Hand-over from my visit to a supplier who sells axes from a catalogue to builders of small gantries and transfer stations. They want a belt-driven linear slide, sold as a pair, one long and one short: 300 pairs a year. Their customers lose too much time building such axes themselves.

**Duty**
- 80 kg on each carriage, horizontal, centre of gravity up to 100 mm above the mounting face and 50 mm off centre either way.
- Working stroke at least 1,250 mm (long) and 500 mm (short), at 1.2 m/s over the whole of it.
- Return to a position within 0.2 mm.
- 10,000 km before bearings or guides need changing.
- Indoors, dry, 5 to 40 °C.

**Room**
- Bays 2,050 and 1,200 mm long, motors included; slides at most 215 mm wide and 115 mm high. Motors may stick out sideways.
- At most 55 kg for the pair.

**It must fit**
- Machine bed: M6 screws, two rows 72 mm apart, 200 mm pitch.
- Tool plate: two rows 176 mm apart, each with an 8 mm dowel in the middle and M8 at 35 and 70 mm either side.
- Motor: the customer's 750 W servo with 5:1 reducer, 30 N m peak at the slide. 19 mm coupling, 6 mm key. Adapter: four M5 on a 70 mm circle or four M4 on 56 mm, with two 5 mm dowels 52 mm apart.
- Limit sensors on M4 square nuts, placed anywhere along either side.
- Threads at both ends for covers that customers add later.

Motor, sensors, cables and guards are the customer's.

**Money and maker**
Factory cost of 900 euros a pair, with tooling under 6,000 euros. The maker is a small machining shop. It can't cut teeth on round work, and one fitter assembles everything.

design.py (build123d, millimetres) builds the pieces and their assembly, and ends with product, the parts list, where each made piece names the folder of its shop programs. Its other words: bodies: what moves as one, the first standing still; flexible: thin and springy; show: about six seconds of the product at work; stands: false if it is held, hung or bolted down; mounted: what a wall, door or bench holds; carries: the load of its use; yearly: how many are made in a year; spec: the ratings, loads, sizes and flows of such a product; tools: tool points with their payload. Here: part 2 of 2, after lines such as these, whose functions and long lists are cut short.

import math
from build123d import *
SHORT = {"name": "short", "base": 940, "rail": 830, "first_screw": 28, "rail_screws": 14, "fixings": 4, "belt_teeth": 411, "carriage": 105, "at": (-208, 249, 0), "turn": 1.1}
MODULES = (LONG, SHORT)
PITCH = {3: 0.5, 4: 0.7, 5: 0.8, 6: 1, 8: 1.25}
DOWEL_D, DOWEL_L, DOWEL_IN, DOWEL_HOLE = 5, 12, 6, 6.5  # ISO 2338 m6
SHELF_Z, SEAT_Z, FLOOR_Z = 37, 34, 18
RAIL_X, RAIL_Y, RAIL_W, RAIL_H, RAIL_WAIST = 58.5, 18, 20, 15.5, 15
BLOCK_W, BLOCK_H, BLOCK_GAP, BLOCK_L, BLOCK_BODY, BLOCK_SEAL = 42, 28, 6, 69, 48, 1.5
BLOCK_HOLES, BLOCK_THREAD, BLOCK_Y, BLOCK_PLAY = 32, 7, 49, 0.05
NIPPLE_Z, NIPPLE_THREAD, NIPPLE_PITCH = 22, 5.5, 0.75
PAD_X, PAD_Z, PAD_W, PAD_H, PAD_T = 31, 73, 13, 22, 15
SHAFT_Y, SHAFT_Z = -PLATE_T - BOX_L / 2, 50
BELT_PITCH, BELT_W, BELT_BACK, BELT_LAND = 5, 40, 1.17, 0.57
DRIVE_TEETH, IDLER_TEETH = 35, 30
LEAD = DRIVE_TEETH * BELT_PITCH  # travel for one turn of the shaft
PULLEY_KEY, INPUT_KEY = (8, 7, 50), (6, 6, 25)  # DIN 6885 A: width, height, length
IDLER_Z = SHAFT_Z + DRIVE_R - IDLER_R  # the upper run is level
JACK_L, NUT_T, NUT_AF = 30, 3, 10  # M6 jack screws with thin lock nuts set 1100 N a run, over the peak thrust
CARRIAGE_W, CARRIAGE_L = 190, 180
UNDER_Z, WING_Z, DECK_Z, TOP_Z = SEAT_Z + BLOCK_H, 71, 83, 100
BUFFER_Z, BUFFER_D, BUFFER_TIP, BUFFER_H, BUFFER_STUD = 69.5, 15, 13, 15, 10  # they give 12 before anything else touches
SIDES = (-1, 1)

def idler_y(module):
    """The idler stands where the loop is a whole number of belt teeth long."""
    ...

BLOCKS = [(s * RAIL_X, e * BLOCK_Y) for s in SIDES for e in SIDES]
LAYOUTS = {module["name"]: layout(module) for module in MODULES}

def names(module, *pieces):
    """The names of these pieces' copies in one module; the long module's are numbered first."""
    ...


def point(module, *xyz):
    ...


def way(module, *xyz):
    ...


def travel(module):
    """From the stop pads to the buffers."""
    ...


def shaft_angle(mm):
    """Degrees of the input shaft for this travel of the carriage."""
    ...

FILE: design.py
def mechanism(module):
    """Bodies, joins, joints, stops, couples and order of assembly of one module."""
    tag, own = module["name"], module["name"].capitalize()
    left, right, near, far, above = (-1, 0, 0), (1, 0, 0), (0, -1, 0), (0, 1, 0), (0, 0, 1)

    def of(*pieces):
        return names(module, *pieces)

    def one(piece, k=0):
        return of(piece)[k]

    def put(what, side=None, distance=30):
        step = {"put": [what] if isinstance(what, str) else what}
        return step | {"from": way(module, *side), "travel": distance} if side else step

    def group(name, *steps):
        return {"group": f"{tag} {name}", "steps": list(steps)}

    def each_side(*pieces, distance=30):
        return [put([one(piece, k) for piece in pieces], side, distance) for k, side in enumerate((left, right))]

    base_copy, belt_copy = one(f"{own} base"), one(f"{own} belt")
    bodies = {
        f"{tag} carriage": of("Carriage", "Datum dowel", "Guide block", "Block caps", "Grease nipple", "Carriage screw", "Belt clamp", "Clamp screw", "Buffer", "Sensor target", "Target screw"),
        f"{tag} shaft": of("Drive shaft", "Drive pulley", "Drive flange", "Pulley key", "Input key", "Shaft circlip", "Drive bearing inner"),
        f"{tag} idler": of("Idler pulley", "Idler flange", "Idler circlip", "Idler bearing outer"),
    }
    joins = [[copy, one(host), how] if host != "base" else [copy, base_copy, how] for piece, host, how in [
        ("Plate dowel", "base", "press"), ("Idler dowel", "base", "press"), ("Box dowel", "Drive box", "press"), ("Datum dowel", "Carriage", "press"),
        ("Drive pulley", "Drive shaft", "press"), ("Drive bearing inner", "Drive shaft", "press"), ("Idler bearing outer", "Idler pulley", "press"),
        ("Pulley key", "Drive shaft", "press"), ("Input key", "Drive shaft", "press"),
        ("Box circlip", "Drive box", "snap"), ("Shaft circlip", "Drive shaft", "snap"), ("Idler circlip", "Idler pulley", "snap")] for copy in of(piece)]
    joins += [[one(f"{kind} pulley"), flange, "stake"] for kind in ("Drive", "Idler") for flange in of(f"{kind} flange")]
    joints = [
        {"name": f"{tag} travel", "type": "slide", "on": "frame", "moves": f"{tag} carriage", "at": point(module, 0, module["carriage"], SEAT_Z + RAIL_H), "axis": way(module, *far), "range": travel(module)},
        {"name": f"{tag} input", "type": "hinge", "on": "frame", "moves": f"{tag} shaft", "at": point(module, 0, SHAFT_Y, SHAFT_Z), "axis": way(module, *left), "range": [shaft_angle(mm) for mm in travel(module)]},
        {"name": f"{tag} return", "type": "hinge", "on": "frame", "moves": f"{tag} idler", "at": point(module, 0, idler_y(module), IDLER_Z), "axis": way(module, *left)},
    ]
    # The stops bear the peak thrust of 1080 N, and the rated 80 kg from 0.8 m/s (27 J); from full speed the buyer's limit switches must brake the load.
    stops = [{"joint": f"{tag} travel", "at": at, "between": pair}
             for at, pair in zip(travel(module), ([one("Carriage"), one("Stop pad")], [one("Buffer"), one("Idler block")]))]
    couples = [
        {"follows": f"{tag} travel", "drive": f"{tag} input", "ratio": LEAD / 360, "between": [one("Carriage"), one("Drive pulley")], "belt": belt_copy},
        {"follows": f"{tag} return", "drive": f"{tag} input", "ratio": DRIVE_TEETH / IDLER_TEETH, "between": [one("Idler pulley"), one("Drive pulley")], "belt": belt_copy},
    ]
    key_side = tuple((LAYOUTS[tag]["Pulley key"][0] * Pos(0, 0, 1)).position - LAYOUTS[tag]["Pulley key"][0].position)
    blocks = [step for k, (_, y) in enumerate(BLOCKS) for step in [group(
        f"block {k + 1}", put([one("Guide block", k), one("Block caps", k)]), put(one("Grease nipple", k), far if y > 0 else near, 10))]]
    # The screws on the carriage, the pads' screws and the buffers go in with thread locker.
    # The shaft is pressed into the pulley with the box on its blind side in a nest, whose sleeve reaches through that bore and carries the pulley.
    # Box and drive plate are screwed together on the bench; a 4 mm hex blade then passes the shaft's end to the plate's screws.
    # The second rail is set parallel by gauge, and the jack screws are run in and locked once the belt is clamped; each is one step here
    order = [
        put(base_copy, above if module is SHORT else None, 120),
        put(of(f"{own} rail"), above, 40), put(of("Rail screw"), above),
        put(of("Plate dowel")[:2], near), put(of("Plate dowel")[2:], far), put(of("Idler dowel"), above, 60),
        group("drive pulley", put(of("Drive pulley")), *each_side("Drive flange")),
        group("keyed shaft", put(of("Drive shaft")), put(of("Pulley key"), key_side, 15)),
        group("drive end", put(of("Drive box")), put(of("Box dowel"), far), *each_side("Box circlip"),
              put(f"@{tag} drive pulley", above, 90), put(f"@{tag} keyed shaft", right, 110),
              *each_side("Drive bearing outer", "Drive bearing inner", distance=60), *each_side("Shaft circlip", distance=50), put(of("Input key"), key_side, 15),
              put(of("Drive plate"), far), put(of("Box screw"), far), put(of("Stop pad"), far), put(of("Pad screw"), far)),
        put(f"@{tag} drive end", near), put(of("Plate screw")[:4], near, 25),
        *blocks,
        *[put(f"@{tag} block {k + 1}", far, module["base"] - module["carriage"] + CARRIAGE_L / 2) for k in range(len(BLOCKS))],
        group("idler pulley", put(of("Idler pulley")), *each_side("Idler flange")),
        group("idler end", put(f"@{tag} idler pulley"), *each_side("Idler circlip"), *each_side("Idler bearing outer", "Idler bearing inner"),
              put(of("Idler axle"), right, 80), *each_side("Idler spacer", distance=35), *each_side("Idler block")),
        put(f"@{tag} idler end", above, 70), put(of("Foot screw"), above, 60), put(of("Jack screw"), near), put(of("Lock nut"), near, 15),
        put(of("End plate"), far), put(of("Plate screw")[4:], far),
        group("carriage plate", put(of("Carriage")), put(of("Datum dowel"), (0, 0, -1), 15)),
        put(f"@{tag} carriage plate", above), put(of("Carriage screw"), above), put(of("Buffer"), far, 15),
        *[put(of(piece), near, 15) for piece in ("Sensor target", "Target screw") if of(piece)],
        {"put": [belt_copy], "in_place": "threaded"}, put(of("Belt clamp"), above), put(of("Clamp screw"), above),
    ]
    return {"bodies": bodies, "joins": joins, "joints": joints, "stops": stops, "couples": couples, "order": order}


def made(name, material, finish, **more):
    return {name: {"folder": name.lower().replace(" ", "_"), "material": material, "finish": finish, **more}}


def thread(male, d, start, end, pitch=None):
    return {"male": male, "d": d, "pitch": pitch or PITCH[d], "from": start, "to": end}


PLATE_ALLOY, BRIGHT, SCREW = "aluminium 6061-T6", "anodised aluminium", "blackened steel"
GUIDE_BLOCK = "profile rail ball block 20, low type EGH20CA, 10.3 kN"
RAIL_GRAMS_PER_MM, BELT_GRAMS_PER_MM = 2.08, 0.19
MECHANISMS = [mechanism(module) for module in MODULES]

# Sold as bare axes: motor, reducer, sensors, cables and the guards over the pulleys are the buyer's, so there are no drives and no electrics.
product = {
    "name": "Belt-driven linear slide modules, long and short",
    "yearly": 300,
    "pieces": {
        **made("Long base", "aluminium 6063-T6", BRIGHT), **made("Short base", "aluminium 6063-T6", BRIGHT),
        **made("Drive plate", PLATE_ALLOY, BRIGHT), **made("End plate", PLATE_ALLOY, BRIGHT), **made("Drive box", PLATE_ALLOY, BRIGHT),
        **made("Carriage", PLATE_ALLOY, BRIGHT), **made("Belt clamp", PLATE_ALLOY, BRIGHT), **made("Idler block", PLATE_ALLOY, BRIGHT),
        **made("Drive pulley", PLATE_ALLOY, "aluminium", set=True), **made("Idler pulley", PLATE_ALLOY, "aluminium", set=True),
        **made("Drive flange", PLATE_ALLOY, BRIGHT), **made("Idler flange", PLATE_ALLOY, BRIGHT),
        **made("Drive shaft", "steel C45", "ground steel"), **made("Idler axle", "steel C45", SCREW),
        **made("Idler spacer", "free-cutting steel 11SMnPb30", SCREW),
        **made("Sensor target", "stainless steel 430", "stainless steel"),
        **{f"{m['name'].capitalize()} rail": {"bought": f"profile rail 20, low type EGR20R, {m['rail']} long", "material": "bearing steel", "finish": "ground steel",
                                              "grams": round(m["rail"] * RAIL_GRAMS_PER_MM)} for m in MODULES},
        **{f"{m['name'].capitalize()} belt": {"bought": f"timing belt HTD 5M, {BELT_W} wide, open, polyurethane with steel cords, {m['belt_teeth'] * BELT_PITCH} long",
                                              "material": "TPU", "finish": "#e6eae6 plastic", "inside": "#14603f plastic", "flexible": True,
                                              "grams": round(m["belt_teeth"] * BELT_PITCH * BELT_GRAMS_PER_MM)} for m in MODULES},
        "Guide block": {"bought": GUIDE_BLOCK, "material": "bearing steel", "finish": "ground steel", "grams": 220,
                        "threads": [thread(False, 5, [s * BLOCK_HOLES / 2, e * BLOCK_HOLES / 2, BLOCK_H], [s * BLOCK_HOLES / 2, e * BLOCK_HOLES / 2, BLOCK_H - BLOCK_THREAD]) for s in SIDES for e in SIDES]},
        "Block caps": {"bought": GUIDE_BLOCK, "material": "acetal (POM)", "finish": "black plastic", "grams": 20,
                       "threads": [thread(False, 6, [0, -BLOCK_L / 2, NIPPLE_Z], [0, NIPPLE_THREAD + 2 - BLOCK_L / 2, NIPPLE_Z], NIPPLE_PITCH)]},
        "Grease nipple": {"bought": "grease nipple M6 x 0.75, DIN 71412 B, 45 degrees, 23.5 long", "material": "zinc steel", "finish": "zinc steel", "grams": 8,
                          "threads": [thread(True, 6, [0, 0, -NIPPLE_THREAD], [0, 0, 0], NIPPLE_PITCH)]},
        "Drive bearing outer": {"bought": "BEARING 6004"}, "Drive bearing inner": {"bought": "BEARING 6004"},
        "Idler bearing outer": {"bought": "BEARING 6202"}, "Idler bearing inner": {"bought": "BEARING 6202"},
        "Shaft circlip": {"bought": "shaft circlip DIN 471 20 x 1.2, groove 19 x 1.3, zinc flake coated", "material": "spring steel", "finish": "zinc steel", "grams": 1.3},
        "Box circlip": {"bought": "bore circlip DIN 472 42 x 1.75, groove 44.5 x 1.85", "material": "spring steel", "finish": "blackened spring steel", "grams": 5.4},
        "Idler circlip": {"bought": "bore circlip DIN 472 35 x 1.5, groove 37 x 1.6", "material": "spring steel", "finish": "blackened spring steel", "grams": 3.3},
        "Pulley key": {"bought": "parallel key DIN6885 A {} x {} x {}, steel C45".format(*PULLEY_KEY), "material": "steel C45", "finish": "bright steel", "grams": 21},
        "Input key": {"bought": "parallel key DIN6885 A {} x {} x {}, steel C45".format(*INPUT_KEY), "material": "steel C45", "finish": "bright steel", "grams": 6.7},
        "Stop pad": {"bought": f"urethane buffer block {PAD_W} x {PAD_H} x {PAD_T}, 90 Shore A, counterbored for M4", "material": "TPU", "finish": "white plastic", "grams": 4.5},
        "Buffer": {"bought": f"urethane buffer {BUFFER_D} x {BUFFER_H}, 90 Shore A, with stud M4 x {BUFFER_STUD}", "material": "TPU", "finish": "black plastic", "grams": 4,
                   "threads": [thread(True, 4, [0, 0, 0], [0, 0, -BUFFER_STUD])]},
        **{name: {"bought": f"ISO2338 {DOWEL_D}x{DOWEL_L}"} for name in ("Plate dowel", "Box dowel", "Idler dowel", "Datum dowel")},
        **{name: {"bought": size, "finish": SCREW} for name, size in {
            "Rail screw": "ISO4762 M5x16", "Plate screw": "ISO4762 M5x16", "Carriage screw": "ISO4762 M5x20", "Box screw": "ISO4762 M6x16", "Foot screw": "ISO4762 M6x25",
            "Clamp screw": "ISO4762 M4x12", "Pad screw": "ISO4762 M4x12", "Target screw": "ISO4762 M3x6", "Jack screw": f"ISO4026 M6x{JACK_L}", "Lock nut": "ISO4035 M6"}.items()},
    },
    "bodies": {"frame": ["Long base-1", "Short base-1"], **MECHANISMS[0]["bodies"], **MECHANISMS[1]["bodies"]},
    **{key: MECHANISMS[0][key] + MECHANISMS[1][key] for key in ("joins", "joints", "stops", "couples", "order")},
    "tools": [{"on": names(m, "Carriage")[0], "at": point(m, 0, m["carriage"], TOP_Z), "payload_kg": 80} for m in MODULES],
    "carries": [{"on": names(m, "Carriage"), "newtons": 785} for m in MODULES],
    "show": [{"move": {"long input": shaft_angle(long), "short input": shaft_angle(short)}, "seconds": seconds}
             for long, short, seconds in [(700, 630, 1.3), (-680, 300, 2), (350, 630, 1.6), (0, 0, 1.2)]],
    "stands": False,
    "mounted": ["Long base-1", "Short base-1"],  # by the buyer's M6 screws through the floor
    "spec": {
        "grams": 47400,
        "loads": [{"joint": f"{m['name']} input", "newton_metres": 30} for m in MODULES],  # peak, from a 750 W servo through 5:1
    },
}
